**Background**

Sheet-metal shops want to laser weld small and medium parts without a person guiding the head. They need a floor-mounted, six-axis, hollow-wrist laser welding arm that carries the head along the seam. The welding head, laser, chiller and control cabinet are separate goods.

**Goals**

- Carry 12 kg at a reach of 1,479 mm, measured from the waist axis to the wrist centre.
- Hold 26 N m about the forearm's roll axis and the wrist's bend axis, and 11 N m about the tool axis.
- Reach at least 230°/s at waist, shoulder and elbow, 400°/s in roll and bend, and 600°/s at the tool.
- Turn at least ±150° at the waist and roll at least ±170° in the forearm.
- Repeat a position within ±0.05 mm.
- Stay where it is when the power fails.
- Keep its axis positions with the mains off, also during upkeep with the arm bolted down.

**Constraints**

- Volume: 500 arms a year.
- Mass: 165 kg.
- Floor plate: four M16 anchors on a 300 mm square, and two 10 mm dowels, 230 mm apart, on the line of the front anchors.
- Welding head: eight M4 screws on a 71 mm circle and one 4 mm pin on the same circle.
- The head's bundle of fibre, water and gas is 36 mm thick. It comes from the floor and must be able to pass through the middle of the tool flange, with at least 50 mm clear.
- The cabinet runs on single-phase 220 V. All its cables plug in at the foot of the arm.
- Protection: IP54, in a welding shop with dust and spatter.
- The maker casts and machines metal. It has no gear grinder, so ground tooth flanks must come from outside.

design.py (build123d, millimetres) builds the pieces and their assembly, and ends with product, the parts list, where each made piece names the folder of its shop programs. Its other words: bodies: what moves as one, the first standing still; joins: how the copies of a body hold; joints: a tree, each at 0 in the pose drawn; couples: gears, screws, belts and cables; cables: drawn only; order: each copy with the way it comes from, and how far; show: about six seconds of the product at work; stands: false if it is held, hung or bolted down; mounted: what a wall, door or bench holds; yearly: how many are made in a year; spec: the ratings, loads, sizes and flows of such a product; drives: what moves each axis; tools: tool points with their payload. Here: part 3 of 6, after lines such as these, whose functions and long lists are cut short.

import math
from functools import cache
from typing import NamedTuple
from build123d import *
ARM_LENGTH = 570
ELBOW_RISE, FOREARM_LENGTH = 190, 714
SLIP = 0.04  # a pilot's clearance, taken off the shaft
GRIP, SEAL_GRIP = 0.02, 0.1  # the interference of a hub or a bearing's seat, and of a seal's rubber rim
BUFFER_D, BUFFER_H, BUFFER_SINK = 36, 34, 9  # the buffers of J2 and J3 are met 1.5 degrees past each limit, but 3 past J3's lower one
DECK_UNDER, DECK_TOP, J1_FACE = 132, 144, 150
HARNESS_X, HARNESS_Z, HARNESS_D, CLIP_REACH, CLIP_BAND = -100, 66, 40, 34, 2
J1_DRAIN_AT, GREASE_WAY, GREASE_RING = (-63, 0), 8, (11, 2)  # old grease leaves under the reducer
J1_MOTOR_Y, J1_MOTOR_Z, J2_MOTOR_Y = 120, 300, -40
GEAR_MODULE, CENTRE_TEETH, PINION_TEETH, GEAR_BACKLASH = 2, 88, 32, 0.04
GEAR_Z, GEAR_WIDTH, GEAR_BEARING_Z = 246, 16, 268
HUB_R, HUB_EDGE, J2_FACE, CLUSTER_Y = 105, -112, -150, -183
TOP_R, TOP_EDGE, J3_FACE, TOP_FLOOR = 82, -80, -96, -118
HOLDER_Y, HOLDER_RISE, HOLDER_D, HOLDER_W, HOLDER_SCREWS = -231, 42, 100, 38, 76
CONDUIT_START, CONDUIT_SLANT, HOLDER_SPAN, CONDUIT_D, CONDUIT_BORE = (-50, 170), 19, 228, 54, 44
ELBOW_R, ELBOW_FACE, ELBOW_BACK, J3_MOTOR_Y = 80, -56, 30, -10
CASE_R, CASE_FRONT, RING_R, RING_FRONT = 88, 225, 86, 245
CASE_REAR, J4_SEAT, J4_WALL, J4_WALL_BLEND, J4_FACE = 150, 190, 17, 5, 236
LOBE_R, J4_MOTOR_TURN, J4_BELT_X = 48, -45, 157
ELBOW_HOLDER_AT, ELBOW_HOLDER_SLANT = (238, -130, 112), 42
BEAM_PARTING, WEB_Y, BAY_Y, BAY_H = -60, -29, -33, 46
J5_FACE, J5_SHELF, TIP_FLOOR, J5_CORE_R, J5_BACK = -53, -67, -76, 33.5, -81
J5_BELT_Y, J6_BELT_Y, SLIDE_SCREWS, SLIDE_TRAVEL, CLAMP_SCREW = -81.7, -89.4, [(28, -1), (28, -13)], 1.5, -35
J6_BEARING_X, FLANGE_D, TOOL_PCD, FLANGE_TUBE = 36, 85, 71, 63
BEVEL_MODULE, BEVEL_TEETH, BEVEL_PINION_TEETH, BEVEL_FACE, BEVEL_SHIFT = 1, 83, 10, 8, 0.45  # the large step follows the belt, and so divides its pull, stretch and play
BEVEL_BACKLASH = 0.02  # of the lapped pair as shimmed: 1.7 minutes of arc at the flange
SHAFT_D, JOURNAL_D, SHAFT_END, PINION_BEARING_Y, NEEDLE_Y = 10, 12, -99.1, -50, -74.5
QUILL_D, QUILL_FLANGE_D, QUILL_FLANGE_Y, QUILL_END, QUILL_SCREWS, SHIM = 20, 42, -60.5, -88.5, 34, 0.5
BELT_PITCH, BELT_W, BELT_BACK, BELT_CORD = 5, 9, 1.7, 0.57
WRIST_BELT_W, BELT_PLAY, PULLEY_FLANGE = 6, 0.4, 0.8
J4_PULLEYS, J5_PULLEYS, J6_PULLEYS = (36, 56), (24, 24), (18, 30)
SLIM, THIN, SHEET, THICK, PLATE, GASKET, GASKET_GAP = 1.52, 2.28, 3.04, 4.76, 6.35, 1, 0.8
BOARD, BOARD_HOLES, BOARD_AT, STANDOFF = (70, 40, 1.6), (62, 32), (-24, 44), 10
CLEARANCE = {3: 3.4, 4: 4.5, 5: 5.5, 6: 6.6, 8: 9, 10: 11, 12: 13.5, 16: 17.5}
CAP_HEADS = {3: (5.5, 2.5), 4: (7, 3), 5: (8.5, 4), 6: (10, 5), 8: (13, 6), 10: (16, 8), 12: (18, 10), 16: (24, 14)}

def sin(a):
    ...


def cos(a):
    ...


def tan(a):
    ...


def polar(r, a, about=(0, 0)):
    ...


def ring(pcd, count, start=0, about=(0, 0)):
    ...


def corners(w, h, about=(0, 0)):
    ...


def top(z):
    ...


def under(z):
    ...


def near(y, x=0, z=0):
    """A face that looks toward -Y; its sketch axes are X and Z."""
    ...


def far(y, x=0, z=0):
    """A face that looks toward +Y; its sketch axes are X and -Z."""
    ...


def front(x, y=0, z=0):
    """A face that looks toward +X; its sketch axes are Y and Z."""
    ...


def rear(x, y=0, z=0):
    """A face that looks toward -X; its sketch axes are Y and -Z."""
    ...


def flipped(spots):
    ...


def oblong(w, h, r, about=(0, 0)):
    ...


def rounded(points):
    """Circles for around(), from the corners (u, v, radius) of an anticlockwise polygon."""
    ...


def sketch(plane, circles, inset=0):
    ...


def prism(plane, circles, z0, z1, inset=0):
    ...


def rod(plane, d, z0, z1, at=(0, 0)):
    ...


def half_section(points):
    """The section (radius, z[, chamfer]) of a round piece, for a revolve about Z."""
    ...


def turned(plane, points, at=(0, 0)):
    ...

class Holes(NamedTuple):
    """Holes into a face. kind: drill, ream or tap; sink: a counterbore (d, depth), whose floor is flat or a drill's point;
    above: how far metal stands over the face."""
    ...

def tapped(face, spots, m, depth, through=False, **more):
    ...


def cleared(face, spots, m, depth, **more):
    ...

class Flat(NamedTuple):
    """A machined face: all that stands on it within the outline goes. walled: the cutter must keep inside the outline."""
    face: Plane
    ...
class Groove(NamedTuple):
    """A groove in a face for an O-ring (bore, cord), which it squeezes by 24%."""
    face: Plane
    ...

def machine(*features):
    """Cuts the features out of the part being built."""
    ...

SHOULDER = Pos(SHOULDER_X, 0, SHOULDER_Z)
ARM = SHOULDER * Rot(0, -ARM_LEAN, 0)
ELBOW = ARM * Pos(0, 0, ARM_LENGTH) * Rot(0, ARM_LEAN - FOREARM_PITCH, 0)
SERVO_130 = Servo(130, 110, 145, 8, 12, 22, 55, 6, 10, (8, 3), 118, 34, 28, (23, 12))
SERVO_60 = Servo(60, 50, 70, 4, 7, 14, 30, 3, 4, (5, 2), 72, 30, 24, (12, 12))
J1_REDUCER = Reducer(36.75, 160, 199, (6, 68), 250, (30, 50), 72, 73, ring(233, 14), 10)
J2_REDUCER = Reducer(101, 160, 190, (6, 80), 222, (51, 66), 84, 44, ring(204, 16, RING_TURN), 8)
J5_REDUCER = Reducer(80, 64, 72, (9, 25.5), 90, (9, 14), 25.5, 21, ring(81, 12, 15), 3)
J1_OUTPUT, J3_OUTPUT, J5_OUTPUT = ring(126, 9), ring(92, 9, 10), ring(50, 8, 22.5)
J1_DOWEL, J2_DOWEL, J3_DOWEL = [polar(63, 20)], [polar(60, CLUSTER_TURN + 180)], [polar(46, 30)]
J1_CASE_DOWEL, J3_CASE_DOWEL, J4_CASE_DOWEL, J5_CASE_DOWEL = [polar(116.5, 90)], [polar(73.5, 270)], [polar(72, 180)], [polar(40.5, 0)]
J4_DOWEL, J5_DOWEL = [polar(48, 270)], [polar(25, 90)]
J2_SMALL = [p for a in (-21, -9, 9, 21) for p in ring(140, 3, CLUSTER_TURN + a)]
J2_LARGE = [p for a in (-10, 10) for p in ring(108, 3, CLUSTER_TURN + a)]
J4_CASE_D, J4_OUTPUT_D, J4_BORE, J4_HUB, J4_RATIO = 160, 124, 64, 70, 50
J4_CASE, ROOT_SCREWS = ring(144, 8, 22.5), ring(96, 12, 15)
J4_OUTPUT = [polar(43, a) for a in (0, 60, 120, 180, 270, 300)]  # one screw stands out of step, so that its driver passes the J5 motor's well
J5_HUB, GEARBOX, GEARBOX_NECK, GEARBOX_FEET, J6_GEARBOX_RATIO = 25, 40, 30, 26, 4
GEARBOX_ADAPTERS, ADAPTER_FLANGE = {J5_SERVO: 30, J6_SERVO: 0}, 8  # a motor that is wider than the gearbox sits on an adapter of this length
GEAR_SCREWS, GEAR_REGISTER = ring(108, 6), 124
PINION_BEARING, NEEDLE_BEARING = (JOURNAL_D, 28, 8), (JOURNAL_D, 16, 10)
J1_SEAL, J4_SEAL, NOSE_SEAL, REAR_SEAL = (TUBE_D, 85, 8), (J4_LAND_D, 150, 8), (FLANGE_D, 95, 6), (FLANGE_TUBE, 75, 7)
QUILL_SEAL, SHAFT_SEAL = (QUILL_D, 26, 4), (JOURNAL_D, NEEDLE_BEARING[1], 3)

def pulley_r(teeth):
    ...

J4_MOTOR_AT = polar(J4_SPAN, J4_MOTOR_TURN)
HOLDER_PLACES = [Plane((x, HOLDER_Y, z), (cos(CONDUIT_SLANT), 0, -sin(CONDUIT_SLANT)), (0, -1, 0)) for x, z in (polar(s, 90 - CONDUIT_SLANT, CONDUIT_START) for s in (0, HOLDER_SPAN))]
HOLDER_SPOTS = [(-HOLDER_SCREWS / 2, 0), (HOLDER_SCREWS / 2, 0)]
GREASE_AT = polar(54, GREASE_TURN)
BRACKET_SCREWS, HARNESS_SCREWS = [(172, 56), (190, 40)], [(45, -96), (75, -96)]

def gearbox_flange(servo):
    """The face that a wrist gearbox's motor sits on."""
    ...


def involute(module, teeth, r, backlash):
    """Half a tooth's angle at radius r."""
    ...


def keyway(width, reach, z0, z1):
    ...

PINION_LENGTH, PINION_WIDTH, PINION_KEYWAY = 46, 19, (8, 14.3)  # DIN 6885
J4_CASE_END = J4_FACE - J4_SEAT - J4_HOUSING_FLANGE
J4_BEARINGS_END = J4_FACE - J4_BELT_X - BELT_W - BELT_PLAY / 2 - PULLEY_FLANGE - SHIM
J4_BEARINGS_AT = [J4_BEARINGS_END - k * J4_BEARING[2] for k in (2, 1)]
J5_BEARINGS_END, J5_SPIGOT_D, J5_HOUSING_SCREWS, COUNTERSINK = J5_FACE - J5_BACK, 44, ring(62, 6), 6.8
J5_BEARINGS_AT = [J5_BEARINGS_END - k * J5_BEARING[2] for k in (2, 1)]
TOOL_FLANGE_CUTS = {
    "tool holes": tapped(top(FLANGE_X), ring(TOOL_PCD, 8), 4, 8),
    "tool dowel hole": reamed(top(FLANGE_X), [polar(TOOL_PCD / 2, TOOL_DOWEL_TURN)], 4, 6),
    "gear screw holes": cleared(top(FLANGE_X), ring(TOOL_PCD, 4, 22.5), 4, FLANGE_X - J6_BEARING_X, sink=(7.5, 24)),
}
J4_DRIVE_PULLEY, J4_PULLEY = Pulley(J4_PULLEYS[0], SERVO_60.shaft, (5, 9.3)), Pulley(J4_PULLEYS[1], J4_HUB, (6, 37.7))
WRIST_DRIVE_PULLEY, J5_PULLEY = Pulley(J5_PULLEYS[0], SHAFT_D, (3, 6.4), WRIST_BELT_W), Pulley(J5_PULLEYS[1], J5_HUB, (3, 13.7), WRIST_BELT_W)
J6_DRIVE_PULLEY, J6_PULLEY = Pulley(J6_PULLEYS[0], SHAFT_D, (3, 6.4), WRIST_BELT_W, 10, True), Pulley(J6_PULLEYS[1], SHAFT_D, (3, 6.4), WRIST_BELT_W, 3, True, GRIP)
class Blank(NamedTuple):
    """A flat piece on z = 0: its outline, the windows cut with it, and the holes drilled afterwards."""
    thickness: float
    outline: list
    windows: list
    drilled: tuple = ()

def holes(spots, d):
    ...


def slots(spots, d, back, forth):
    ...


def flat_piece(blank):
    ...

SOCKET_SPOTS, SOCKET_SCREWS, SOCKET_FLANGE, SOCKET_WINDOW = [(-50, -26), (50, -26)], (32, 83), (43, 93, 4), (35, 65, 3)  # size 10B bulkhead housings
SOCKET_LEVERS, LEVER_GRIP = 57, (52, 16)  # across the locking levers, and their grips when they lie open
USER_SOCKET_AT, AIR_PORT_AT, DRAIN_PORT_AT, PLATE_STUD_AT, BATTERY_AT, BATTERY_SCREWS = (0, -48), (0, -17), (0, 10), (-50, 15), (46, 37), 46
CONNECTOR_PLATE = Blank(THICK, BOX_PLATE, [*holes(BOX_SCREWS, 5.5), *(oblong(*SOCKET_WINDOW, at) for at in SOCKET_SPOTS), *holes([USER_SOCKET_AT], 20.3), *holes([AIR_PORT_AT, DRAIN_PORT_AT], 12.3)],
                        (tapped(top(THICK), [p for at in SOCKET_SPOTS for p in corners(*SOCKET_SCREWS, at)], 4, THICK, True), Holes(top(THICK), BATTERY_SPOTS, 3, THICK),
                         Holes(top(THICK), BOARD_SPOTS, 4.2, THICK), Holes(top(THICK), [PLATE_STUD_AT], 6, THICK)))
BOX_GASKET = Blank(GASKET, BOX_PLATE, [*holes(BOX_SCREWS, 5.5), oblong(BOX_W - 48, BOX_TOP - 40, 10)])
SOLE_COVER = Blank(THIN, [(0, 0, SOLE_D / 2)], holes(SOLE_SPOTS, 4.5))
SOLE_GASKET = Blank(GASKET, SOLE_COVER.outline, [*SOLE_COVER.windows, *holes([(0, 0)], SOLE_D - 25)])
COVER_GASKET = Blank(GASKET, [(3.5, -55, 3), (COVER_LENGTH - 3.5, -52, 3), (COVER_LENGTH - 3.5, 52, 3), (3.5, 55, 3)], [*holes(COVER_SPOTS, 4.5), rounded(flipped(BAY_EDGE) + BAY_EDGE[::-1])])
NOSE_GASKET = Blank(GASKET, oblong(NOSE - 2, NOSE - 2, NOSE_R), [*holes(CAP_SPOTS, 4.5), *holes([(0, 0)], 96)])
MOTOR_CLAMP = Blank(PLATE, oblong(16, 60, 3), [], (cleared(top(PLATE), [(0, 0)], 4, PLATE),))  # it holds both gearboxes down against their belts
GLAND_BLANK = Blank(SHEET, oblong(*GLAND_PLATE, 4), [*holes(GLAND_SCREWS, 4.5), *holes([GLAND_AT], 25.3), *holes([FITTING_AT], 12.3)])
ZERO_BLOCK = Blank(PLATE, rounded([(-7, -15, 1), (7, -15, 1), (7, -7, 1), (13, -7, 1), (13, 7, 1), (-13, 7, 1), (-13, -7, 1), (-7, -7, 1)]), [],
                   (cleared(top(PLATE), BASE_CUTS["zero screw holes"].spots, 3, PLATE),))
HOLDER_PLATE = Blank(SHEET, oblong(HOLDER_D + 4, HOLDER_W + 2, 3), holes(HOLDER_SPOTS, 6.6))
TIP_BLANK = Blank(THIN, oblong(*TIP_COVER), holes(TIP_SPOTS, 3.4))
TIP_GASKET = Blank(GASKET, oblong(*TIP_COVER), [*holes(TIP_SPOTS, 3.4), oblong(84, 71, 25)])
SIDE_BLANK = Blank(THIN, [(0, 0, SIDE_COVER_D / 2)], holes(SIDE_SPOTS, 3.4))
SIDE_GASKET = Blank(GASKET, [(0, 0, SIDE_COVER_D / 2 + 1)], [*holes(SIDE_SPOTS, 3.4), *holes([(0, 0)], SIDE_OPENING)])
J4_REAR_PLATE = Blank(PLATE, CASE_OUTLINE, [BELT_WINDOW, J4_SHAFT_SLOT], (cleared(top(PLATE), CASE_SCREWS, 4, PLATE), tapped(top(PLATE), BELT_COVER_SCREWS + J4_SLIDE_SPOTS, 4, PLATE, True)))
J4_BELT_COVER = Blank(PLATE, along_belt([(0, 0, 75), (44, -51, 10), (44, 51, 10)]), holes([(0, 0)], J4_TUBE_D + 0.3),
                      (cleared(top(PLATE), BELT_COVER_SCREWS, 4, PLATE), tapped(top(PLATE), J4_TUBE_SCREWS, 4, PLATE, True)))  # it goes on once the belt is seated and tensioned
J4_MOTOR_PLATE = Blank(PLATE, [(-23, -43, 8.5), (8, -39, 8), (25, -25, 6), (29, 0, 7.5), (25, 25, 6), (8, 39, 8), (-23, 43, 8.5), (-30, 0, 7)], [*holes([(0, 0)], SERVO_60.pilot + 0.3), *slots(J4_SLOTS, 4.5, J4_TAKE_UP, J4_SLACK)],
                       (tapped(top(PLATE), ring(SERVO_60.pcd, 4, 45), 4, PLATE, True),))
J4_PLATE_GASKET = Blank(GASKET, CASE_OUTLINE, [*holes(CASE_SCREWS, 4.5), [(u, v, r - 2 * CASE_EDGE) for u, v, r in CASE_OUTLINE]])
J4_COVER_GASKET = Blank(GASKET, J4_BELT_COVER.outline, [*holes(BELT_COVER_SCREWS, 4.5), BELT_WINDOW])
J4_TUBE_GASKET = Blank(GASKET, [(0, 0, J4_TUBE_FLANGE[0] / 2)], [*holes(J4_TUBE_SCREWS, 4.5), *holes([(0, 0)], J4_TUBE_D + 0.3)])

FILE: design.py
J4_MOTOR_GASKET = Blank(5, [(0, 0, SERVO_60.pilot / 2)], holes([(0, 0)], 38))  # closed-cell foam that the motor's pilot squeezes by a third round the shaft's slot, wherever it is slid
J6_FLANGE_DISC = Blank(SLIM, [(0, 0, pulley_r(J6_PULLEYS[0]) + 2)], holes([(0, 0)], 4.3))  # the outer flange of the J6 drive pulley, under its end screw
GEARBOX_SPOTS = corners(GEARBOX_FEET, GEARBOX_FEET)
PLATE_REAR, PLATE_FRONT, PLATE_SIDE = -GEARBOX / 2 - GEARBOX_NECK, 35, 19.5
WRIST_MOTOR_PLATE = Blank(SHEET, rounded([(PLATE_FRONT, -PLATE_SIDE, 6), (PLATE_FRONT, PLATE_SIDE, 14), (PLATE_REAR, PLATE_SIDE, 3), (PLATE_REAR, -PLATE_SIDE, 3)]),
                          slots(SLIDE_SCREWS, 4.5, SLIDE_TRAVEL, SLIDE_TRAVEL))


def make_connector_plate():
    return flat_piece(CONNECTOR_PLATE)


def make_box_gasket():
    return flat_piece(BOX_GASKET)


def make_sole_cover():
    return flat_piece(SOLE_COVER)


def make_sole_gasket():
    return flat_piece(SOLE_GASKET)


def make_cover_gasket():
    return flat_piece(COVER_GASKET)


def make_nose_gasket():
    return flat_piece(NOSE_GASKET)


def make_motor_clamp():
    return flat_piece(MOTOR_CLAMP)


def make_gland_plate():
    return flat_piece(GLAND_BLANK)


def make_zero_block():
    return flat_piece(ZERO_BLOCK)


def make_holder_plate():
    return flat_piece(HOLDER_PLATE)


def make_tip_cover():
    return flat_piece(TIP_BLANK)


def make_tip_gasket():
    return flat_piece(TIP_GASKET)


def make_side_cover():
    return flat_piece(SIDE_BLANK)


def make_side_gasket():
    return flat_piece(SIDE_GASKET)


def make_j4_rear_plate():
    return flat_piece(J4_REAR_PLATE)


def make_j4_belt_cover():
    return flat_piece(J4_BELT_COVER)


def make_j4_motor_plate():
    return flat_piece(J4_MOTOR_PLATE)


def make_j4_plate_gasket():
    return flat_piece(J4_PLATE_GASKET)


def make_j4_cover_gasket():
    return flat_piece(J4_COVER_GASKET)


def make_j4_tube_gasket():
    return flat_piece(J4_TUBE_GASKET)


def make_j4_motor_gasket():
    return flat_piece(J4_MOTOR_GASKET)


def make_j6_flange_disc():
    return flat_piece(J6_FLANGE_DISC)


def make_wrist_motor_plate():
    with BuildPart() as plate:
        add(flat_piece(WRIST_MOTOR_PLATE))
        with Locations(under(0)):
            with Locations(*GEARBOX_SPOTS):
                CounterSinkHole(CLEARANCE[3] / 2, COUNTERSINK / 2, SHEET + 1, 90)
    return plate.part


class Angle(NamedTuple):
    """A bracket with one bend about X. The foot lies on z = 0 toward -Y; the leg's outer face is y = 0. Holes are (x, distance from that outer corner, diameter)."""
    width: tuple
    foot: float
    leg: float
    foot_holes: list
    leg_holes: list


BEND_R = 3
HOLDER_BRACKET_PLACE = Plane((ELBOW_HOLDER_AT[0] - HOLDER_RISE * sin(ELBOW_HOLDER_SLANT), ELBOW_FACE, ELBOW_HOLDER_AT[2] - HOLDER_RISE * cos(ELBOW_HOLDER_SLANT)),
                             (cos(ELBOW_HOLDER_SLANT), 0, -sin(ELBOW_HOLDER_SLANT)), (0, -1, 0))
HOLDER_REACH = ELBOW_FACE - ELBOW_HOLDER_AT[1]
HOLDER_BRACKET = Angle((-HOLDER_W / 2 - 6, HOLDER_W / 2), 58, HOLDER_REACH + HOLDER_D / 2,
                       [(p.X, -p.Y, 5.5) for p in (HOLDER_BRACKET_PLACE.to_local_coords(Vector(u, ELBOW_FACE, v)) for u, v in BRACKET_SCREWS)], [(0, HOLDER_REACH + u, CLEARANCE[6]) for u, _ in HOLDER_SPOTS])
SHELF_DROP = 27
SHELF = Angle((-22, 104), 28, 46, [*((x, s - SHELF_DROP, d) for x, s, d in HOLDER_BRACKET.foot_holes), (56, 18, 6), (70, 18, 6)], [(x, s, 6) for x in (76, 92) for s in (16, 38)])
HARNESS_DROP, HARNESS_Y = 92, sum(u for u, _ in HARNESS_SCREWS) / 2
HARNESS_BRACKET_PLACE = Plane((CASE_FRONT, HARNESS_Y, ELBOW_RISE + HARNESS_SCREWS[0][1] - HARNESS_DROP), (0, -1, 0), (1, 0, 0))
HARNESS_BRACKET = Angle((-26, 26), HARNESS_DROP + 9, 43, [*((HARNESS_Y - u, HARNESS_DROP, 5.5) for u, _ in HARNESS_SCREWS), *((u, v, 6) for u in (-14, 14) for v in (35, 60))], [(0, 25, 20.3)])


def angle_bracket(size):
    x0, x1 = size.width
    with BuildPart() as bracket:
        with BuildSketch(front(x0)) as section:
            Polygon((-size.foot, 0), (0, 0), (0, size.leg), (-SHEET, size.leg), (-SHEET, SHEET), (-size.foot, SHEET), align=None)
            fillet(section.vertices().sort_by_distance((0, 0, 0))[0], BEND_R + SHEET)
            fillet(section.vertices().filter_by(lambda v: abs(v.X + SHEET) + abs(v.Y - SHEET) < 1e-6), BEND_R)
        extrude(amount=x1 - x0)
        machine(*(Holes(top(SHEET), [(x, -s)], d, SHEET) for x, s, d in size.foot_holes), *(Holes(far(0), [(x, -s)], d, SHEET) for x, s, d in size.leg_holes))
    return bracket.part


def make_holder_bracket():
    return angle_bracket(HOLDER_BRACKET)


def make_cable_shelf():
    return angle_bracket(SHELF)


def make_harness_bracket():
    return angle_bracket(HARNESS_BRACKET)


def make_battery_board():
    with BuildPart() as board:
        with BuildSketch():
            Rectangle(*BOARD[:2])
            with GridLocations(*BOARD_HOLES, 2, 2):
                Circle(1.6, mode=Mode.SUBTRACT)
        extrude(amount=BOARD[2])
    return board.part


# ================================================================ bought: servo motors (flange on z = 0, shaft along +Z)
def round_piece(section, *cuts):
    with BuildPart() as piece:
        revolve(half_section(section), Axis.Z)
        if cuts:
            machine(*cuts)
    return piece.part


def key_bar(d, key, z0, z1):
    return Solid.make_box(key[1] + 1, key[0], z1 - z0, Plane((d / 2 - 1, -key[0] / 2, z0)))


def servo_section(size, waisted=True):
    with BuildSketch() as section:
        Rectangle(size.side, size.side)
        chamfer(section.vertices(), size.side * 0.07)
        if waisted:
            with PolarLocations(size.pcd / 2 + size.side * 0.06, 4, 45):
                Circle(CAP_HEADS[size.screw][0] / 2 + 0.8 + size.side * 0.06, mode=Mode.SUBTRACT)
    return section.sketch


def servo_sockets(size):
    """Where the power and encoder sockets stand: on the side of the large motors, on the back of the small ones. A plug is a thread's size, or a latching plug's name."""
    end = -size.body - size.brake - size.encoder
    if size.side > 60:
        return [(front(size.side / 2, z=-size.body - size.brake / 2), size.plugs[0]), (front(size.side * 0.36, z=end + size.encoder / 2), size.plugs[1])]
    return [(under(end).shift_origin((0, y * size.side * 0.22, end)), d) for y, d in zip((-1, 1), size.plugs)]


@cache
def make_servo_stator(size):
    air, journal = size.side * 0.25 + 0.5, size.shaft / 2 + 3.05
    with BuildPart() as stator:
        extrude(servo_section(size, False), -size.flange)
        extrude(servo_section(size), -size.body)
        groove = [(size.pilot / 2 - SLIP / 2, 1.3), (size.pilot / 2 - 1.6, 1.3), (size.pilot / 2 - 1.6, 4), (size.pilot / 2 - SLIP / 2, 4)] if size.spigot > 4 else []
        revolve(half_section([(0, 0), (size.pilot / 2 - SLIP / 2, 0), *groove, (size.pilot / 2 - SLIP / 2, size.spigot, 0.4), (0, size.spigot)]), Axis.Z)
        inner = (-size.flange - 4, 10 - size.body)
        revolve(half_section([(0, 9), (journal, 9), (journal, inner[0]), (size.side * 0.4, inner[0]), (size.side * 0.4, inner[0] - 8), (air, inner[0] - 8), (air, inner[1] + 8), (size.side * 0.4, inner[1] + 8),
                              (size.side * 0.4, inner[1]), (journal, inner[1]), (journal, -size.body), (0, -size.body)]), Axis.Z, mode=Mode.SUBTRACT)
        machine(cleared(top(0), ring(size.pcd, 4, 45), size.screw, size.flange))
    return stator.part


@cache
def make_servo_rotor(size):
    r, collar, drum, back = size.shaft / 2 - 0.005, size.shaft / 2 + 3, size.side * 0.25, -size.body - size.brake
    disc = -size.body - 4
    with BuildPart() as rotor:
        revolve(half_section([(0, size.reach), (r, size.reach, 0.5), (r, size.collar), (collar, size.collar), (collar, -size.flange - 4.1), (collar + 2, -size.flange - 4.1), (collar + 2, -size.flange - 12),
                              (drum, -size.flange - 12), (drum, 18 - size.body), (collar + 2, 18 - size.body), (collar + 2, 10.1 - size.body), (collar, 10.1 - size.body), (collar, disc), (size.side * 0.34, disc),
                              (size.side * 0.34, disc - 3), (r, disc - 3), (r, back - 4), (size.side * 0.2, back - 4), (size.side * 0.2, back - 6), (0, back - 6)]), Axis.Z)
        add(key_bar(size.shaft, size.key, size.reach * 0.4, size.reach - 1))
        if size.side > 60:
            machine(shaft_end(size))
    return rotor.part


def shaft_end(size):
    return tapped(top(size.reach), [(0, 0)], 6, 16)


def socket_stubs(size, on_brake):
    chosen = servo_sockets(size)[:1] if on_brake else servo_sockets(size)[size.side > 60:]
    return [latch_socket(d).moved(face.location) if d in LATCH_PLUGS else rod(face, d, -1.5, 7) for face, d in chosen if size.side > 60 or not on_brake]


LATCH_PLUGS, LATCH_BARB = {"power": (8, 10, 14), "signal": (5.5, 11.5, 11)}, 0.6  # two rows of 3 and of 2 pitch: one is too thick for the other's socket, and one too wide


def latch_socket(kind):
    """A shroud with a nub on its side for the plug's latch."""
    w, h, _ = LATCH_PLUGS[kind]
    with BuildPart() as shroud:
        extrude(sketch(top(-1), oblong(w + 2.2, h + 2.2, 0.5)), 7)
        with BuildSketch(Plane.XZ):
            Polygon((w / 2 + 1, 3), (w / 2 + 1.2 + LATCH_BARB, 3), (w / 2 + 1, 5.5), align=None)
        extrude(amount=1.5, both=True)
        extrude(sketch(Plane.XY, oblong(w + 0.1, h + 0.1, 0.2)), 6, mode=Mode.SUBTRACT)
    return shroud.part


@cache
def make_latch_plug(kind):
    w, h, length = LATCH_PLUGS[kind]
    arm = w / 2 + 1.3 + LATCH_BARB
    with BuildPart() as plug:
        extrude(sketch(Plane.XY, oblong(w, h, 0.3)), length)
        with BuildSketch(Plane.XZ):
            Polygon((w / 2 - 1, length - 1.5), (arm, length - 1.5), (arm, 2.95), (w / 2 + 1.2, 2.95), (arm, 1), (arm + 0.9, 1), (arm + 0.9, length), (w / 2 - 1, length), align=None)
        extrude(amount=2, both=True)
    return plug.part


@cache
def make_servo_brake(size):
    start, r = -size.body, size.shaft / 2 + 1
    with BuildPart() as brake:
        extrude(servo_section(size).moved(Pos(0, 0, start)), -size.brake)
        revolve(half_section([(0, start), (r + 3, start), (r + 3, start - 3.8), (size.side * 0.36, start - 3.8), (size.side * 0.36, start - 7.2), (r, start - 7.2), (r, start - size.brake), (0, start - size.brake)]),
                Axis.Z, mode=Mode.SUBTRACT)
        for stub in socket_stubs(size, True):
            add(stub)
    return brake.part


@cache
def make_servo_encoder(size):
    start, r = -size.body - size.brake, size.side * (0.36 if size.side > 60 else 0.44)
    with BuildPart() as encoder:
        revolve(half_section([(r - 3, start), (r, start), (r, start - size.encoder, 1.5), (0, start - size.encoder), (0, start - 7), (r - 3, start - 7)]), Axis.Z)
        add(socket_stubs(size, False))
    return encoder.part


def socket_threads(size, on_brake):
    chosen = servo_sockets(size)[:on_brake] if size.side > 60 and on_brake else [] if on_brake else servo_sockets(size)[size.side > 60:]
    return [thread(d, 1, face.origin, face.origin + face.z_dir * 7) for face, d in chosen if d not in LATCH_PLUGS]


def thread(d, pitch, start, end, male=True):
    return {"male": male, "d": d, "pitch": pitch, "from": list(start), "to": list(end)}


PLUG_LENGTH = {12: 48, 20: 55, 23: 42, **{kind: size[2] for kind, size in LATCH_PLUGS.items()}}


@cache
def make_plug(d):
    """A keyed round plug; its coupling nut starts at z = 1."""
    r, length = d / 2 + (3 if d < 20 else 4), PLUG_LENGTH[d]
    return round_piece([(d / 2, 1), (r, 1, 0.4), (r, length * 0.55), (r - 1.5, length * 0.55), (r - 1.5, length * 0.85), (d / 3, length), (0, length), (0, 7), (d / 2, 7)])


# ================================================================ bought: reducers (output face on z = 0, body along +Z)
def case_holes(size, spots):
    return cleared(under(size.flange_ends[0]), flipped(spots), size.screw, size.flange_ends[1] - size.flange_ends[0])


def seal_groove(size):
    """The large reducers seal on their case's pilot, the J5 reducer on its flange's rim."""
    return sum(size.flange_ends) / 2 if size is J5_REDUCER else (size.flange_ends[1] + size.case_ends[1]) / 2


def case_dowel_hole(size, spot, d):
    return Holes(top(size.flange_ends[1]), spot, d + 0.03, size.flange_ends[1] - size.flange_ends[0])


def reducer_case(size, spots, dowel):
    r, bore, (a, b), (f0, f1), ring_z = size.case / 2 - SLIP / 2, size.output / 2 + 0.05, size.case_ends, size.flange_ends, seal_groove(size)
    groove = [(r, ring_z - 2), (r - 2.4, ring_z - 2), (r - 2.4, ring_z + 2), (r, ring_z + 2)]
    race, inset = size.output * 0.035, (b - a) / 5
    flange = size.flange / 2 - SLIP / 2
    return round_piece([(bore, a), (r, a, 0.5), (r, f0), (flange, f0, 0.5), (flange, f1, 0.5), (r, f1), *groove, (r, b, 0.5), (bore, b), (bore, b - inset), (bore + race, b - inset), (bore + race, a + inset),
                        (bore, a + inset)], case_holes(size, spots), case_dowel_hole(size, dowel, CASE_DOWEL[0]))


def reducer_carrier(size, inside, *cuts):
    r, (a, b) = size.output / 2 - SLIP / 2, size.case_ends
    race, inset = size.output * 0.035, (b - a) / 5 + 0.05
    return round_piece([(r, 0, 0.5), (r, a + inset), (r + race, a + inset), (r + race, b - inset), (r, b - inset), (r, size.length), *inside], *cuts)


def input_bore(r, z0, z1, length):
    """A carrier's bore, with the race that holds the input between z0 and z1."""
    return [(r + 0.05, length), (r + 0.05, z1 + 0.05), (r + 3.05, z1 + 0.05), (r + 3.05, z0 - 0.05), (r + 0.05, z0 - 0.05)]


def solid_input(size, servo, motor_depth):
    """The input gear: it is keyed on the motor's shaft, and a draw bolt pulls it onto the shaft's end."""
    r, end, tip = size.bore / 2, motor_depth - servo.collar - 1, motor_depth - servo.reach
    with BuildPart() as gear:
        revolve(half_section([(CLEARANCE[6] / 2, INPUT_NOSE), (r, INPUT_NOSE, 1), (r, end), (servo.shaft / 2, end, 0.5), (servo.shaft / 2, tip), (CLEARANCE[6] / 2, tip)]), Axis.Z)
        add(keyway(servo.key[0], servo.shaft / 2 + servo.key[1] + 0.3, tip, end), mode=Mode.SUBTRACT)
    return gear.part


INPUT_NOSE = 8
J1_CARRIER_CUTS = (tapped(under(0), J1_OUTPUT, 12, 24), Holes(under(0), flipped(J1_DOWEL), 8.03, 9, through=False), Holes(under(0), [J1_DRAIN_AT], GREASE_WAY, J1_REDUCER.length))
J2_CARRIER_CUTS = (tapped(under(0), J2_SMALL, 8, 20), tapped(under(0), J2_LARGE, 10, 20), Holes(under(0), J2_DOWEL, 8.03, 9, through=False), Holes(under(0), [GREASE_AT], GREASE_WAY, J2_REDUCER.length))
J3_CARRIER_CUTS = (tapped(under(0), J3_OUTPUT, 10, 18), Holes(under(0), J3_DOWEL, 8.03, 9, through=False))
J5_OUTPUT_CUTS = (tapped(under(0), J5_OUTPUT, 4, 9), Holes(under(0), flipped(J5_DOWEL), 3.03, 6, through=False))
J5_CASE_HOLES = tapped(top(J5_REDUCER.length), J5_HOUSING_SCREWS, 3, 6)
J4_BACK_GROOVE, J5_BACK_GROOVE = Groove(top(J4_CASE_END), (129, 1.5), 2.2), Groove(top(J5_REDUCER.length), (49, 1.5), 2.2)
J1_INPUT_TOP = GEAR_Z + 2 - J1_FACE
J1_INPUT_HOLES = tapped(top(J1_INPUT_TOP), GEAR_SCREWS, 5, 10, True)
J4_CASE_HOLES = tapped(top(J4_CASE_END), J4_CASE, 5, 11)
J4_OUTPUT_HOLES, J4_CAM = tapped(under(0), J4_OUTPUT, 8, 14), (24, 34)  # the tapped face is the crossed roller bearing's inner ring; flexspline and cam lie behind it


def make_j1_carrier():
    return reducer_carrier(J1_REDUCER, [*input_bore(44, 54, 64, J1_REDUCER.length), (44.05, 48), (J1_REDUCER.bore / 2, 48), (J1_REDUCER.bore / 2, 0, 1)], *J1_CARRIER_CUTS)


def make_j1_input():
    flange = GEAR_REGISTER / 2 - SLIP / 2
    return round_piece([(36, 49), (44, 49), (44, 54), (47, 54), (47, 64), (44, 64), (44, J1_INPUT_TOP - 10), (flange, J1_INPUT_TOP - 10), (flange, J1_INPUT_TOP, 0.5), (36, J1_INPUT_TOP)], J1_INPUT_HOLES)


def solid_carrier(size, cuts):
    return reducer_carrier(size, [(size.bore / 2 + 0.5, size.length, 1), (size.bore / 2 + 0.5, 0)], *cuts)


def make_j4_case():
    """Its mouth is bored for the lip seal, which is pressed to a shoulder there before the forearm goes on."""
    r, bore, mouth = J4_CASE_D / 2 - SLIP / 2, J4_OUTPUT_D / 2 + 0.05, J4_FACE - RING_FRONT
    seat = [(bore, 4), (bore + 6, 4), (bore + 6, mouth + J4_SEAL[2]), (J4_SEAL[1] / 2, mouth + J4_SEAL[2]), (J4_SEAL[1] / 2, mouth, 0.5)]
    return round_piece([*seat, (r, mouth), (r, 14), (r - 2.4, 14), (r - 2.4, 18), (r, 18), (r, J4_CASE_END, 0.5), (bore, J4_CASE_END), (bore, 22), (bore + 6, 22), (bore + 6, 10), (bore, 10)],
                       J4_CASE_HOLES, J4_BACK_GROOVE, Holes(top(J4_CASE_END), J4_CASE_DOWEL, 5.03, 9, through=False))


def make_j4_output():
    r, length, floor = J4_OUTPUT_D / 2 - SLIP / 2, J4_CASE_END - 2, J4_CAM[0] - 3
    return round_piece([(r, 0, 0.5), (r, 10.05), (r + 6, 10.05), (r + 6, 21.95), (r, 21.95), (r, length), *input_bore(37, *J4_CAM, length), (37.05, floor), (J4_BORE / 2, floor), (J4_BORE / 2, 0)],
                       J4_OUTPUT_HOLES, Holes(under(0), flipped(J4_DOWEL), 5.03, 9, through=False))


def make_j4_input():
    seat, r, (c, d) = J4_BEARINGS_END + SHIM, J4_HUB / 2, J4_CAM
    with BuildPart() as generator:
        revolve(half_section([(J4_BORE / 2, c - 2), (37, c - 2), (37, c), (40, c), (40, d), (37, d), (37, J4_BEARINGS_AT[0]), (r, J4_BEARINGS_AT[0]), (r, seat + 11, 0.5), (J4_BORE / 2, seat + 11)]), Axis.Z)
        add(keyway(J4_PULLEY.key[0], r + 1, seat + 0.5, seat + 10.5) - keyway(20, r - 1.5, 0, 99), mode=Mode.SUBTRACT)
    return generator.part

J5_RACE, J5_CAM, J5_OUTPUT_END = (11, 16), (8, 11.5), 17.5


def make_j5_case():
    flange, r, bore, (f0, f1), ring_z = J5_REDUCER.flange / 2 - SLIP / 2, J5_REDUCER.case / 2, J5_REDUCER.output / 2 + 0.05, J5_REDUCER.flange_ends, seal_groove(J5_REDUCER)
    rim = [(flange, f0, 0.5), (flange, ring_z - 1), (flange - 1.2, ring_z - 1), (flange - 1.2, ring_z + 1), (flange, ring_z + 1), (flange, f1, 0.5)]
    back = [(r, f1), (r, J5_REDUCER.length, 0.5), (J5_SPIGOT_D / 2, J5_REDUCER.length, 0.3), (J5_SPIGOT_D / 2, J5_OUTPUT_END + 0.5), (bore, J5_OUTPUT_END + 0.5)]
    return round_piece([(bore, f0), *rim, *back, (bore, J5_RACE[1]), (bore + 2, J5_RACE[1]), (bore + 2, J5_RACE[0]), (bore, J5_RACE[0])],
                       case_holes(J5_REDUCER, J5_REDUCER.spots), case_dowel_hole(J5_REDUCER, J5_CASE_DOWEL, WRIST_DOWEL[0]), J5_CASE_HOLES, J5_BACK_GROOVE)


def make_j5_output():
    r, mouth, (a, b), (c, d) = J5_REDUCER.output / 2 - SLIP / 2, QUILL_FLANGE_D / 2 + 0.2, J5_RACE, J5_CAM
    inside = [(22.5, J5_OUTPUT_END), (22.5, d + 0.7), (20, d + 0.7), (20, d + 0.05), (22.05, d + 0.05), (22.05, c - 0.05), (mouth, c - 0.05), (mouth, 0)]
    return round_piece([(r, 0, 0.5), (r, a + 0.05), (r + 2, a + 0.05), (r + 2, b - 0.05), (r, b - 0.05), (r, J5_OUTPUT_END), *inside], *J5_OUTPUT_CUTS)


def make_j5_input():
    bore, hub, (c, d), shoulder, end = J5_REDUCER.bore / 2, J5_HUB / 2, J5_CAM, J5_BEARINGS_AT[0], J5_FACE - QUILL_END
    seal_seat = [(bore, c + QUILL_SEAL[2]), (QUILL_SEAL[1] / 2, c + QUILL_SEAL[2]), (QUILL_SEAL[1] / 2, c)]
    with BuildPart() as generator:
        revolve(half_section([*seal_seat, (22, c), (22, d), (16, d), (16, shoulder - 0.5), (13.7, shoulder - 0.5), (13.7, shoulder), (hub, shoulder), (hub, end, 0.3), (bore, end)]), Axis.Z)
        add(keyway(J5_PULLEY.key[0], hub + 1, end - 6.5, end - 0.5) - keyway(20, hub - 1, 0, 99), mode=Mode.SUBTRACT)
    return generator.part


GEARBOX_COLLAR, GEARBOX_REACH = BAY_Y - SHEET - GEARBOX - J6_BELT_Y - BELT_PLAY / 2 - PULLEY_FLANGE - J6_DRIVE_PULLEY.hub, 19
GEARBOX_END = tapped(top(GEARBOX_REACH), [(0, 0)], 4, 9)


def gearbox_cuts(servo):
    flange = rear(gearbox_flange(servo).origin.X, z=-GEARBOX / 2)
    return tapped(under(-GEARBOX), GEARBOX_SPOTS, 3, 7), tapped(flange, ring(servo.pcd, 4, 45), servo.screw, ADAPTER_FLANGE, servo.side > GEARBOX)


@cache
def make_gearbox_case(servo):
    """A right-angle gearbox: the output leaves along +Z, the motor sits on its neck."""
    flange, adapter, pilot, bore = gearbox_flange(servo), GEARBOX_ADAPTERS[servo], servo.pilot / 2, servo.shaft / 2 + 3.05
    with BuildPart() as case:
        extrude(sketch(flange, oblong(GEARBOX, GEARBOX, 2)), GEARBOX + GEARBOX_NECK + adapter)
        if adapter:
            extrude(flange * servo_section(servo, False), ADAPTER_FLANGE)
        bearing_seat = [(r, adapter + z) for r, z in ((bore, 11.95), (11, 11.95), (11, 22.05), (7.05, 22.05), (7.05, 43), (0, 43))]
        add(turned(flange, [(0, 0), (pilot + 0.3, 0), (pilot, 0.3), (pilot, 3.5), (bore, 3.5), *bearing_seat]), mode=Mode.SUBTRACT)
        revolve(half_section([(0, 0), (5.05, 0), (5.05, -7.95), (15, -7.95), (15, -28), (5.05, -28), (5.05, -34.05), (0, -34.05)]), Axis.Z, mode=Mode.SUBTRACT)
        machine(*gearbox_cuts(servo))
    return case.part


@cache
def make_gearbox_input(servo):
    r, tip = servo.shaft / 2, servo.reach + 1
    stem = [(radius, GEARBOX_ADAPTERS[servo] + z) for radius, z in ((r + 3, 12), (10.5, 12), (10.5, 22), (7, 22), (7, 38), (4, 42), (0, 42))]
    with BuildPart() as pinion:
        revolve(half_section([(r, servo.collar, 0.3), (r + 3, servo.collar), *stem, (0, tip), (r, tip)]), Axis.Z)
        add(keyway(servo.key[0], r + servo.key[1] + 0.2, 0, tip), mode=Mode.SUBTRACT)
    return pinion.part


@cache
def make_gearbox_output():
    r = SHAFT_D / 2
    with BuildPart() as wheel:
        revolve(half_section([(0, -34), (r, -34), (r, -14), (9, -14), (14, -12), (14, -8), (r, -8), (r, 0.3), (r + 2, 0.3), (r + 2, GEARBOX_COLLAR), (r, GEARBOX_COLLAR), (r, GEARBOX_REACH, 0.3),
                              (0, GEARBOX_REACH)]), Axis.Z)
        add(key_bar(SHAFT_D, (3, 1.2), GEARBOX_COLLAR + 1, GEARBOX_REACH - 1))
        machine(GEARBOX_END)
    return wheel.part


# ================================================================ bought: bevel pair, bearings, seals and belts
def bevel_gear(teeth, mate, shift, body, *cuts):
    """A straight bevel gear with its apex at the origin, its heel toward +Z and a tooth on +X. body: the rest of its section, from heel to toe."""
    cone, r, h = math.degrees(math.atan2(teeth, mate)), BEVEL_MODULE * teeth / 2, BEVEL_MODULE * mate / 2
    toe, virtual = 1 - BEVEL_FACE / math.hypot(r, h), teeth / cos(cone)

    def on_back(across, up, k=1.0):
        return Vector(r + up * cos(cone), across, h - up * sin(cone)) * k

    flank, tip, root = [], (1 + shift) * BEVEL_MODULE, (shift - 1.25) * BEVEL_MODULE
    for k in range(7):
        radius = r / cos(cone) + root + (tip + 0.1 - root) * k / 6
        x, y = polar(radius, 180 / virtual - involute(BEVEL_MODULE, virtual, radius, BEVEL_BACKLASH / 2 - 2 * shift * BEVEL_MODULE * tan(20)))
        flank.append((y, x - r / cos(cone)))
    ends = []
    for k in (1.04, toe - 0.04):
        a, b = [[on_back(side * across, up, k) for across, up in flank] for side in (-1, 1)]
        mouth = on_back(0, tip + 0.6, k)
        ends.append(Wire([Edge.make_spline(a), Edge.make_three_point_arc(a[-1], mouth, b[-1]), Edge.make_spline(b[::-1]), Edge.make_line(b[0], a[0])]))
    gap = Solid.make_loft(ends, ruled=True)
    rim = [(p.X, p.Z) for p in (on_back(0, root - 0.2, toe), on_back(0, tip, toe), on_back(0, tip), on_back(0, root - 0.2))]
    with BuildPart() as gear:
        revolve(half_section([*rim, *body, (body[-1][0], rim[0][1])]), Axis.Z)
        add([gap.rotate(Axis.Z, (k + 0.5) * 360 / teeth) for k in range(teeth)], mode=Mode.SUBTRACT)
        machine(*cuts)
    return gear.part


BEVEL_WHEEL_HOLES = tapped(top(J6_BEARING_X), TOOL_FLANGE_CUTS["gear screw holes"].spots, 4, 12)
SHAFT_KEY, SNAP_RING = (3, 8, 1.8), (JOURNAL_D - 1, 1)  # DIN 6885: width, length, depth; DIN 7993 A 12: bore and wire
SNAP_RING_Z = PINION_BEARING[2] - PINION_BEARING_Y + SNAP_RING[1] / 2
PULLEY_KEYSEAT = Flat(front(SHAFT_D / 2 - SHAFT_KEY[2], z=-SHAFT_END - 5), [(0, v * (SHAFT_KEY[1] - SHAFT_KEY[0]) / 2, SHAFT_KEY[0] / 2) for v in (-1, 1)], 3, True)
SHAFT_END_HOLE = tapped(top(-SHAFT_END), [(0, 0)], 4, 9)


def make_bevel_wheel():
    hub = [(41.3, 9), (36, 12), (36, 18), (39.7, 20), (39.7, 30), (42.5, 32), (42.5, J6_BEARING_X - SHIM), (39.9, J6_BEARING_X - SHIM), (39.9, J6_BEARING_X), (FLANGE_TUBE / 2, J6_BEARING_X)]
    return bevel_gear(BEVEL_TEETH, BEVEL_PINION_TEETH, -BEVEL_SHIFT, hub, BEVEL_WHEEL_HOLES)


def make_bevel_pinion():
    """It is cut on its shaft. The teeth's thrust holds its collar on the ball bearing, and an end screw draws the pulley against the journal."""
    collar, shoulder, r, wire = -PINION_BEARING_Y - SHIM, -J6_BELT_Y - BELT_PLAY / 2, JOURNAL_D / 2, SNAP_RING[1] / 2
    groove = [(r, SNAP_RING_Z - wire), (r - wire, SNAP_RING_Z - wire), (r - wire, SNAP_RING_Z + wire), (r, SNAP_RING_Z + wire)]
    shaft = [(4.1, 43.5), (8, 47), (8, collar), (r, collar), *groove, (r, shoulder, 0.5), (SHAFT_D / 2, shoulder), (SHAFT_D / 2, -SHAFT_END, 0.3), (0, -SHAFT_END)]
    return bevel_gear(BEVEL_PINION_TEETH, BEVEL_TEETH, BEVEL_SHIFT, shaft, PULLEY_KEYSEAT, SHAFT_END_HOLE)


def make_snap_ring():
    with BuildPart() as snap_ring:
        Torus(sum(SNAP_RING) / 2, SNAP_RING[1] / 2, major_angle=330)
    return snap_ring.part


def tube_piece(bore, outside, length, edge=0.3):
    return round_piece([(bore / 2, 0), (outside / 2, 0, edge), (outside / 2, length, edge), (bore / 2, length)])


def bearing_rings(bore, outside, width):
    inner = bore / 2 + (outside - bore) * 0.16
    return round_piece([(bore / 2, 0), (inner, 0), (inner, width), (bore / 2, width)]), tube_piece(2 * inner + 0.1, outside, width)


def thin_bearing_rings(bore, outside, width):
    """Rings that interlock at a V race, with a land each for its shoulder."""
    a, b, mid = bore / 2 + (outside - bore) * 0.2, bore / 2 + (outside - bore) * 0.2 + 0.06, width / 2
    inner = round_piece([(bore / 2, 0, 0.3), (a, 0), (a, mid - 2), (a + 2, mid), (a, mid + 2), (a, width), (bore / 2, width, 0.3)])
    return inner, round_piece([(b, 0), (outside / 2, 0, 0.3), (outside / 2, width, 0.3), (b, width), (b, mid + 2), (b + 2, mid), (b, mid - 2)])


def make_lip_seal(shaft, outside, width):
    r, case = shaft / 2, (outside + SEAL_GRIP) / 2
    return round_piece([(r + 1, 0), (case, 0, 0.4), (case, width, 0.4), (case - 1.4, width), (case - 1.4, 1.5), (r + 2, 1.5), (r + 1.6, width - 1), (r + 0.4, width - 1), (r - 0.15, width - 2)])


def make_slim_seal(shaft, outside, width):
    """A lip seal of the needle bearings' section; like the others it is open toward +Z."""
    r, case = shaft / 2, (outside + SEAL_GRIP) / 2
    return round_piece([(r + 0.5, 0), (case, 0, 0.2), (case, width, 0.2), (case - 0.7, width), (case - 0.7, 1), (r + 0.9, 1), (r + 0.6, width - 0.3), (r - 0.1, width - 0.7)])


def make_buffer():
    return round_piece([(4.5, 0), (BUFFER_D / 2, 0, 1), (BUFFER_D / 2, BUFFER_H, 2), (7, BUFFER_H), (7, BUFFER_H - BUFFER_SINK), (4.5, BUFFER_H - BUFFER_SINK)])


def make_o_ring(bore, cord):
    with BuildPart() as o_ring:
        Torus((bore + cord) / 2, cord / 2)
    return o_ring.part


def make_belt(teeth, span, width=BELT_W):
    """The driven pulley is at the origin, the drive pulley along +X."""
    path = [(span, 0, pulley_r(teeth[0])), (0, 0, pulley_r(teeth[1]))]
    with BuildPart() as belt:
        with BuildSketch():
            add(sketch(Plane.XY, path, -BELT_BACK))
            add(sketch(Plane.XY, path), mode=Mode.SUBTRACT)
        extrude(amount=width)
    return belt.part


# ================================================================ bought: fasteners and fittings
@cache
def make_screw(standard, m, length):
    head, key = CAP_HEADS[m]
    shank, crown = [(0, -length), (m / 2, -length, min(0.12 * m, 0.6))], m
    if standard == "ISO4762":
        section = [*shank, (m / 2, 0), (head / 2, 0), (head / 2, m, 0.09 * m), (0, m)]
    elif standard == "ISO7380":
        crown, key = 0.55 * m, key - 0.5
        section = [*shank, (m / 2, 0), (0.95 * m, 0), (0.95 * m, 0.08 * m), (0.86 * m, 0.22 * m), (0.65 * m, 0.42 * m), (0.39 * m, crown), (0, crown)]
    elif standard == "ISO10642":
        crown, key = 0, key - 0.5
        section = [*shank, (m / 2, -0.62 * m), (1.12 * m, 0), (0, 0)]
    else:
        crown, key = 0, m / 2
        section = [*shank, (m / 2, 0), (0, 0)]
    with BuildPart() as screw:
        revolve(half_section(section), Axis.Z)
        with BuildSketch(top(crown)):
            RegularPolygon(key / 2, 6, major_radius=False)
        extrude(amount=-m * (0.55 if standard == "ISO4762" else 0.44), mode=Mode.SUBTRACT)
    return screw.part


DOWEL_LAND, DOWEL_WAIST, DOWEL_RELIEF = 1 / 6, 2 / 3, 1 / 10  # shares of the diameter
DOWEL_PRESS = 0.02  # the shank's interference in its H7 hole


def make_dowel(d, length, shank):
    """A diamond pin: its head bears on two lands only, so it clocks a reducer and leaves the centring to the pilot."""
    shank_r = (d + DOWEL_PRESS) / 2
    half = [(DOWEL_LAND * d / 2, -d / 2), (DOWEL_WAIST * d / 2, 0), (DOWEL_LAND * d / 2, d / 2)]
    with BuildPart() as pin:
        add(round_piece([(0, 0), (shank_r, 0, d / 10), (shank_r, shank), (d / 2, shank), (d / 2, length, d / 10), (0, length)]))
        with BuildSketch(Plane.XY.offset(shank)):  # grinding relief between shank and head
            Circle(d)
            Circle((1 - DOWEL_RELIEF) * d / 2, mode=Mode.SUBTRACT)
        extrude(amount=-DOWEL_RELIEF * d, mode=Mode.SUBTRACT)
        with BuildSketch(Plane.XY.offset(shank)):
            Circle(d)
            Polygon(*half, *((-u, -v) for u, v in half), align=None, mode=Mode.SUBTRACT)
        extrude(amount=length, mode=Mode.SUBTRACT)
    return pin.part


def make_stud(m, length):
    return round_piece([(0, 0), (m / 2, 0), (m / 2, length, 0.12 * m), (0, length)])


STANDOFF_HOLE = tapped(top(STANDOFF), [(0, 0)], 3, 6)


def make_blind_standoff():
    return round_piece([(0, 0), (2.1, 0), (2.1, STANDOFF, 0.1), (0, STANDOFF)], STANDOFF_HOLE)


def make_key():
    with BuildPart() as key:
        with BuildSketch():
            SlotOverall(SHAFT_KEY[1], SHAFT_KEY[0], rotation=90)
        extrude(amount=SHAFT_KEY[0])
    return key.part


def make_hub_key(width, height, length):
    with BuildPart() as key:
        Box(height, width, length, align=(Align.MIN, Align.CENTER, Align.MIN))
    return key.part


def fitting_groove(thread_d):
    return Groove(under(0), (thread_d + 0.5, 1.5), 2)


def fitting_seal(place, thread_d):
    return place * fitting_groove(thread_d).place() * make_o_ring(*fitting_groove(thread_d).size)


def fitting(thread_d, thread_length, flats, height, nose, bore=0):
    """A hexagon on z = 0 with its thread below and a round nose above; its underside is recessed for an O-ring."""
    with BuildPart() as piece:
        with BuildSketch():
            RegularPolygon(flats / 2, 6, major_radius=False)
        extrude(amount=height)
        revolve(half_section([(0, -thread_length), (thread_d / 2, -thread_length, 0.5), (thread_d / 2, height), *nose, (0, nose[-1][1])]), Axis.Z)
        machine(fitting_groove(thread_d))
        if bore:
            Hole(bore / 2)
    return piece.part


def make_lock_nut(d, flats, height=4):
    with BuildPart() as nut:
        with BuildSketch():
            RegularPolygon(flats / 2, 6, major_radius=False)
            Circle(d / 2, mode=Mode.SUBTRACT)
        extrude(amount=height)
    return nut.part


def make_cable_gland():
    return fitting(25, 9, 36, 16, [(17, 16), (17, 24), (15, 30), (11, 33)], 17)


def make_grommet(bore, leads):
    """It is 0.6 larger than its bore. leads: (u, v, diameter) of each cable."""
    r = bore / 2 + 0.3
    return round_piece([(0, -7), (r, -7, 1), (r, 0), (r + 3, 0), (r + 3, 2.5), (0, 2.5)], *(Holes(top(2.5), [(u, v)], d, 9.5) for u, v, d in leads))


def make_harness_clip(d=HARNESS_D, reach=CLIP_REACH, width=20, screw=6):
    """A cushioned loop along X; its tab lies on z = 0 with the screw on the axis."""
    r = d / 2 + CLIP_BAND
    with BuildPart() as clip:
        with BuildSketch(front(-width / 2)):
            with Locations((reach, r)):
                Circle(r)
            Polygon((-1.5 * screw, 0), (reach, 0), (reach, CLIP_BAND), (-1.5 * screw, CLIP_BAND), align=None)
            with Locations((reach, r)):
                Circle(d / 2 - 0.05, mode=Mode.SUBTRACT)
        extrude(amount=width)
        machine(cleared(top(CLIP_BAND), [(0, 0)], screw, CLIP_BAND))
    return clip.part


def make_air_fitting():
    return fitting(12, 9, 17, 15, [(7, 15), (7, 20)], 8)


def make_blanking_plug():
    return round_piece([(0, 4), (4 + GRIP, 4, 0.5), (4 + GRIP, 20), (5, 20), (5, 32, 1), (0, 32)])


def make_user_socket():
    return fitting(20, 9, 25, 3, [(10, 10)])


def make_socket_cap():
    return round_piece([(10, 1), (12.5, 1, 0.4), (12.5, 10, 1), (0, 10), (0, 7), (10, 7)])


def make_grease_plug(m):
    with BuildPart() as plug:
        revolve(half_section([(0, -8), (m / 2, -8, 0.5), (m / 2, 0), (m / 2 + 2.5, 0), (m / 2 + 2.5, 0.3 * m, 0.4), (0, 0.3 * m)]), Axis.Z)
        with BuildSketch(top(0.3 * m)):
            RegularPolygon(m / 4, 6, major_radius=False)
        extrude(amount=-m / 2, mode=Mode.SUBTRACT)
    return plug.part


def make_ring_terminal():
    with BuildPart() as terminal:
        with BuildSketch():
            add(sketch(Plane.XY, [(0, 0, 6.5), (-9, 0, 2.5)]))
            Circle(3.2, mode=Mode.SUBTRACT)
        extrude(amount=1)
        add(rod(front(0, z=3.4), 5.4, -21, -9))
    return terminal.part


def make_socket_gasket():
    return flat_piece(Blank(GASKET, oblong(*SOCKET_FLANGE), [*holes(corners(*SOCKET_SCREWS), CLEARANCE[4]), oblong(*SOCKET_WINDOW)]))


def make_bulkhead_socket():
    with BuildPart() as socket:
        with BuildSketch():
            RectangleRounded(*SOCKET_FLANGE)
            with GridLocations(*SOCKET_SCREWS, 2, 2):
                Circle(CLEARANCE[4] / 2, mode=Mode.SUBTRACT)
        extrude(amount=4)
        add([prism(top(0), oblong(41, 72, 4), 4, 26), prism(top(0), oblong(34, 64, 3), -18, 0)])
        for side in (-1, 1):  # the two locking levers, on pegs in the long sides
            add(rod(front(0, side * 22, 12), 7, -SOCKET_LEVERS / 2, SOCKET_LEVERS / 2))
            add([prism(front(0), [(side * 22, 12, 6), (side * LEVER_GRIP[0], LEVER_GRIP[1], 4)], x - 1.5, x + 1.5) for x in (1.5 - SOCKET_LEVERS / 2, SOCKET_LEVERS / 2 - 1.5)])
            add(rod(front(0, side * LEVER_GRIP[0], LEVER_GRIP[1]), 7, 1 - SOCKET_LEVERS / 2, SOCKET_LEVERS / 2 - 1))
        add(prism(top(0), oblong(35, 65, 2), 14, 27), mode=Mode.SUBTRACT)
    return socket.part


PACK = (50, 30, 15)  # two cells of size AA in a sleeve


def make_battery_holder():
    """A tray with a springy barbed arm on each long side."""
    side, lip = PACK[1] / 2 + 0.1, 2 + PACK[2] + 0.1
    with BuildPart() as holder:
        with BuildSketch():
            RectangleRounded(PACK[0] + 4, BATTERY_SCREWS + 9, 3)
            with GridLocations(0, BATTERY_SCREWS, 1, 2):
                Circle(CLEARANCE[3] / 2, mode=Mode.SUBTRACT)
        extrude(amount=2)
        with BuildSketch(top(2)):
            with GridLocations(PACK[0] + 2.2, 0, 2, 1):
                Rectangle(1.8, PACK[1] - 6)
        extrude(amount=8)
        with BuildSketch(Plane.YZ):
            Polygon((side, 2), (side + 1.4, 2), (side + 1.4, lip + 2.5), (side + 0.6, lip + 2.5), (side - 0.7, lip), (side, lip), align=None)
            mirror(about=Plane.YZ)
        extrude(amount=10, both=True)
    return holder.part


def make_battery_pack():
    with BuildPart() as pack:
        with BuildSketch(top(2)):
            RectangleRounded(*PACK[:2], 3)
        extrude(amount=PACK[2])
    return pack.part


# ================================================================ bought: conduit and holders (the conduit runs along Y)
HOLDER_HEAD, CONDUIT_PITCH = 14, 6


def holder_half(upper):
    side = 1 if upper else -1
    with BuildPart() as half:
        with BuildSketch(near(HOLDER_W / 2)):
            if upper:
                Circle(HOLDER_D / 2)
            else:
                Polygon((-HOLDER_D / 2, 1), (-HOLDER_D / 2, -14), (4 - HOLDER_D / 2, -HOLDER_RISE), (HOLDER_D / 2 - 4, -HOLDER_RISE), (HOLDER_D / 2, -14), (HOLDER_D / 2, 1), align=None)
            Circle(CONDUIT_D / 2, mode=Mode.SUBTRACT)
            with Locations((0, side * (HOLDER_D / 2 + 0.3))):
                Rectangle(2 * HOLDER_D, HOLDER_D, mode=Mode.INTERSECT)
        extrude(amount=HOLDER_W)
        add(turned(far(0), corrugation(0)) & prism(top(0), oblong(HOLDER_D, HOLDER_W, 1), side * 0.3, side * HOLDER_D))
        add([turned(face, [(0, -3), (31, -3), (34, 0), (0, 0)]) for face in (near(-HOLDER_W / 2), far(HOLDER_W / 2))], mode=Mode.SUBTRACT)
        if upper:  # the latch's window and the slits beside its tongue
            with Locations(Rot(0, 14, 0) * Pos(0, 0, HOLDER_D / 2)):
                Box(9, 10, 12, mode=Mode.SUBTRACT)
            with Locations(*(Rot(0, -20, 0) * Pos(0, y, HOLDER_D / 2) for y in (-10, 10))):
                Box(34, 1.5, 12, mode=Mode.SUBTRACT)
        machine(cleared(top(HOLDER_HEAD), HOLDER_SPOTS, 6, HOLDER_HEAD + HOLDER_RISE, sink=(11, 0), above=40))
    return half.part


def corrugation(z):
    return [(CONDUIT_D / 2, z - 1.8), (CONDUIT_D / 2 - 3.2, z - 1), (CONDUIT_D / 2 - 3.2, z + 1), (CONDUIT_D / 2, z + 1.8)]


def corrugated(end):
    wall = [p for z in range(CONDUIT_MOUTH + CONDUIT_PITCH // 2, end, CONDUIT_PITCH) for p in corrugation(z)]
    return round_piece([(CONDUIT_BORE / 2, CONDUIT_MOUTH), (CONDUIT_D / 2, CONDUIT_MOUTH), *wall, (CONDUIT_D / 2, end), (CONDUIT_BORE / 2, end)])


CONDUIT_MOUTH, CONDUIT_TOP, STUB_LENGTH, TIE_SPOTS = -15, HOLDER_SPAN + 45, 105, (39, 57, 75, 93)


def make_arm_conduit():
    return corrugated(CONDUIT_TOP)


def make_conduit_end():
    return corrugated(STUB_LENGTH)


def make_cable_tie():
    with BuildPart() as tie:
        revolve(half_section([(CONDUIT_D / 2, -2.4), (CONDUIT_D / 2 + 1.3, -2.4), (CONDUIT_D / 2 + 1.3, 2.4), (CONDUIT_D / 2, 2.4)]), Axis.Z)
        with Locations((CONDUIT_D / 2 + 3.5, 0, 0)):
            Box(5, 8, 7)
    return tie.part


CONDUIT = HOLDER_PLACES[0].location * Pos(0, 0, SHEET + HOLDER_RISE) * Rot(-90, 0, 0)
SHEET_SIZE, SHEET_CENTRE, SHEET_FACING, SHEET_EDGE = (212, 196), (-140, -342, 708), (0.58, -0.79, -0.2), (0.76, 0.45, 0.46)


def make_handling_sheet():
    """The pocket with its strap round the conduit; drawn in the conduit's frame."""
    to_local, normal = (ARM * CONDUIT).inverse(), Vector(SHEET_FACING).normalized()
    page = Plane(to_local * Plane(SHEET_CENTRE, Vector(SHEET_EDGE) - normal * normal.dot(Vector(SHEET_EDGE)), normal).location)
    z = CONDUIT_TOP - 12
    way = Vector(page.z_dir.X, page.z_dir.Y, 0).normalized()
    reach = (page.origin - Vector(0, 0, z)).dot(page.z_dir) / way.dot(page.z_dir)
    with BuildPart() as sheet:
        extrude(sketch(page, oblong(*SHEET_SIZE, 2)), 0.6)
        revolve(half_section([(CONDUIT_D / 2, z - 2.4), (CONDUIT_D / 2 + 1.3, z - 2.4), (CONDUIT_D / 2 + 1.3, z + 2.4), (CONDUIT_D / 2, z + 2.4)]), Axis.Z)
        add(rod(Plane((0, 0, z), z_dir=way), 1.4, CONDUIT_D / 2 + 0.5, reach + 0.25))
    return sheet.part


# ================================================================ where the drives sit
def on(frame, face):
    return frame * face.location


def way(place, axis=(0, 0, 1)):
    """One of a place's own directions, in the product's frame."""
    return [round(c, 6) for c in (place * Pos(*axis)).position - place.position]


def spot(place, *point):
    return [round(c, 4) for c in (place * Pos(*point)).position]


FLOOR = Location()
J1_DRIVE, CENTRE_GEAR_PLACE = Pos(0, 0, J1_FACE), Pos(0, 0, GEAR_Z)
J1_MOTOR = on(Pos(0, J1_MOTOR_Y), under(J1_MOTOR_Z)) * Rot(0, 0, 180)
J1_ROTOR = J1_MOTOR * Rot(0, 0, 180 / PINION_TEETH)
J1_SHAFT_END, END_WASHER = J1_ROTOR * Pos(0, 0, SERVO_130.collar + PINION_LENGTH), (6.4, 30, 2)
J2_DRIVE, J2_CARRIER = on(SHOULDER, far(J2_FACE)), on(ARM, far(J2_FACE))
J2_MOTOR = on(SHOULDER, near(J2_MOTOR_Y)) * Rot(0, 0, -90)
J3_DRIVE, J3_CARRIER = on(ELBOW, far(J3_FACE)), on(ARM, far(J3_FACE, z=ARM_LENGTH))
J3_MOTOR = on(ELBOW, near(J3_MOTOR_Y))
J2_INPUT, J3_INPUT = on(J2_MOTOR, under(J2_MOTOR_Y - J2_FACE)), on(J3_MOTOR, under(J3_MOTOR_Y - J3_FACE))
J4_AXIS, REAR_PLATE_X = ELBOW * Pos(0, 0, ELBOW_RISE), CASE_REAR - GASKET_GAP - PLATE
J4_DRIVE, REAR_PLATE = on(J4_AXIS, rear(J4_FACE)), on(J4_AXIS, front(REAR_PLATE_X))
J4_MOTOR = REAR_PLATE * Pos(*J4_MOTOR_AT, -PLATE) * Rot(0, 0, J4_MOTOR_TURN)
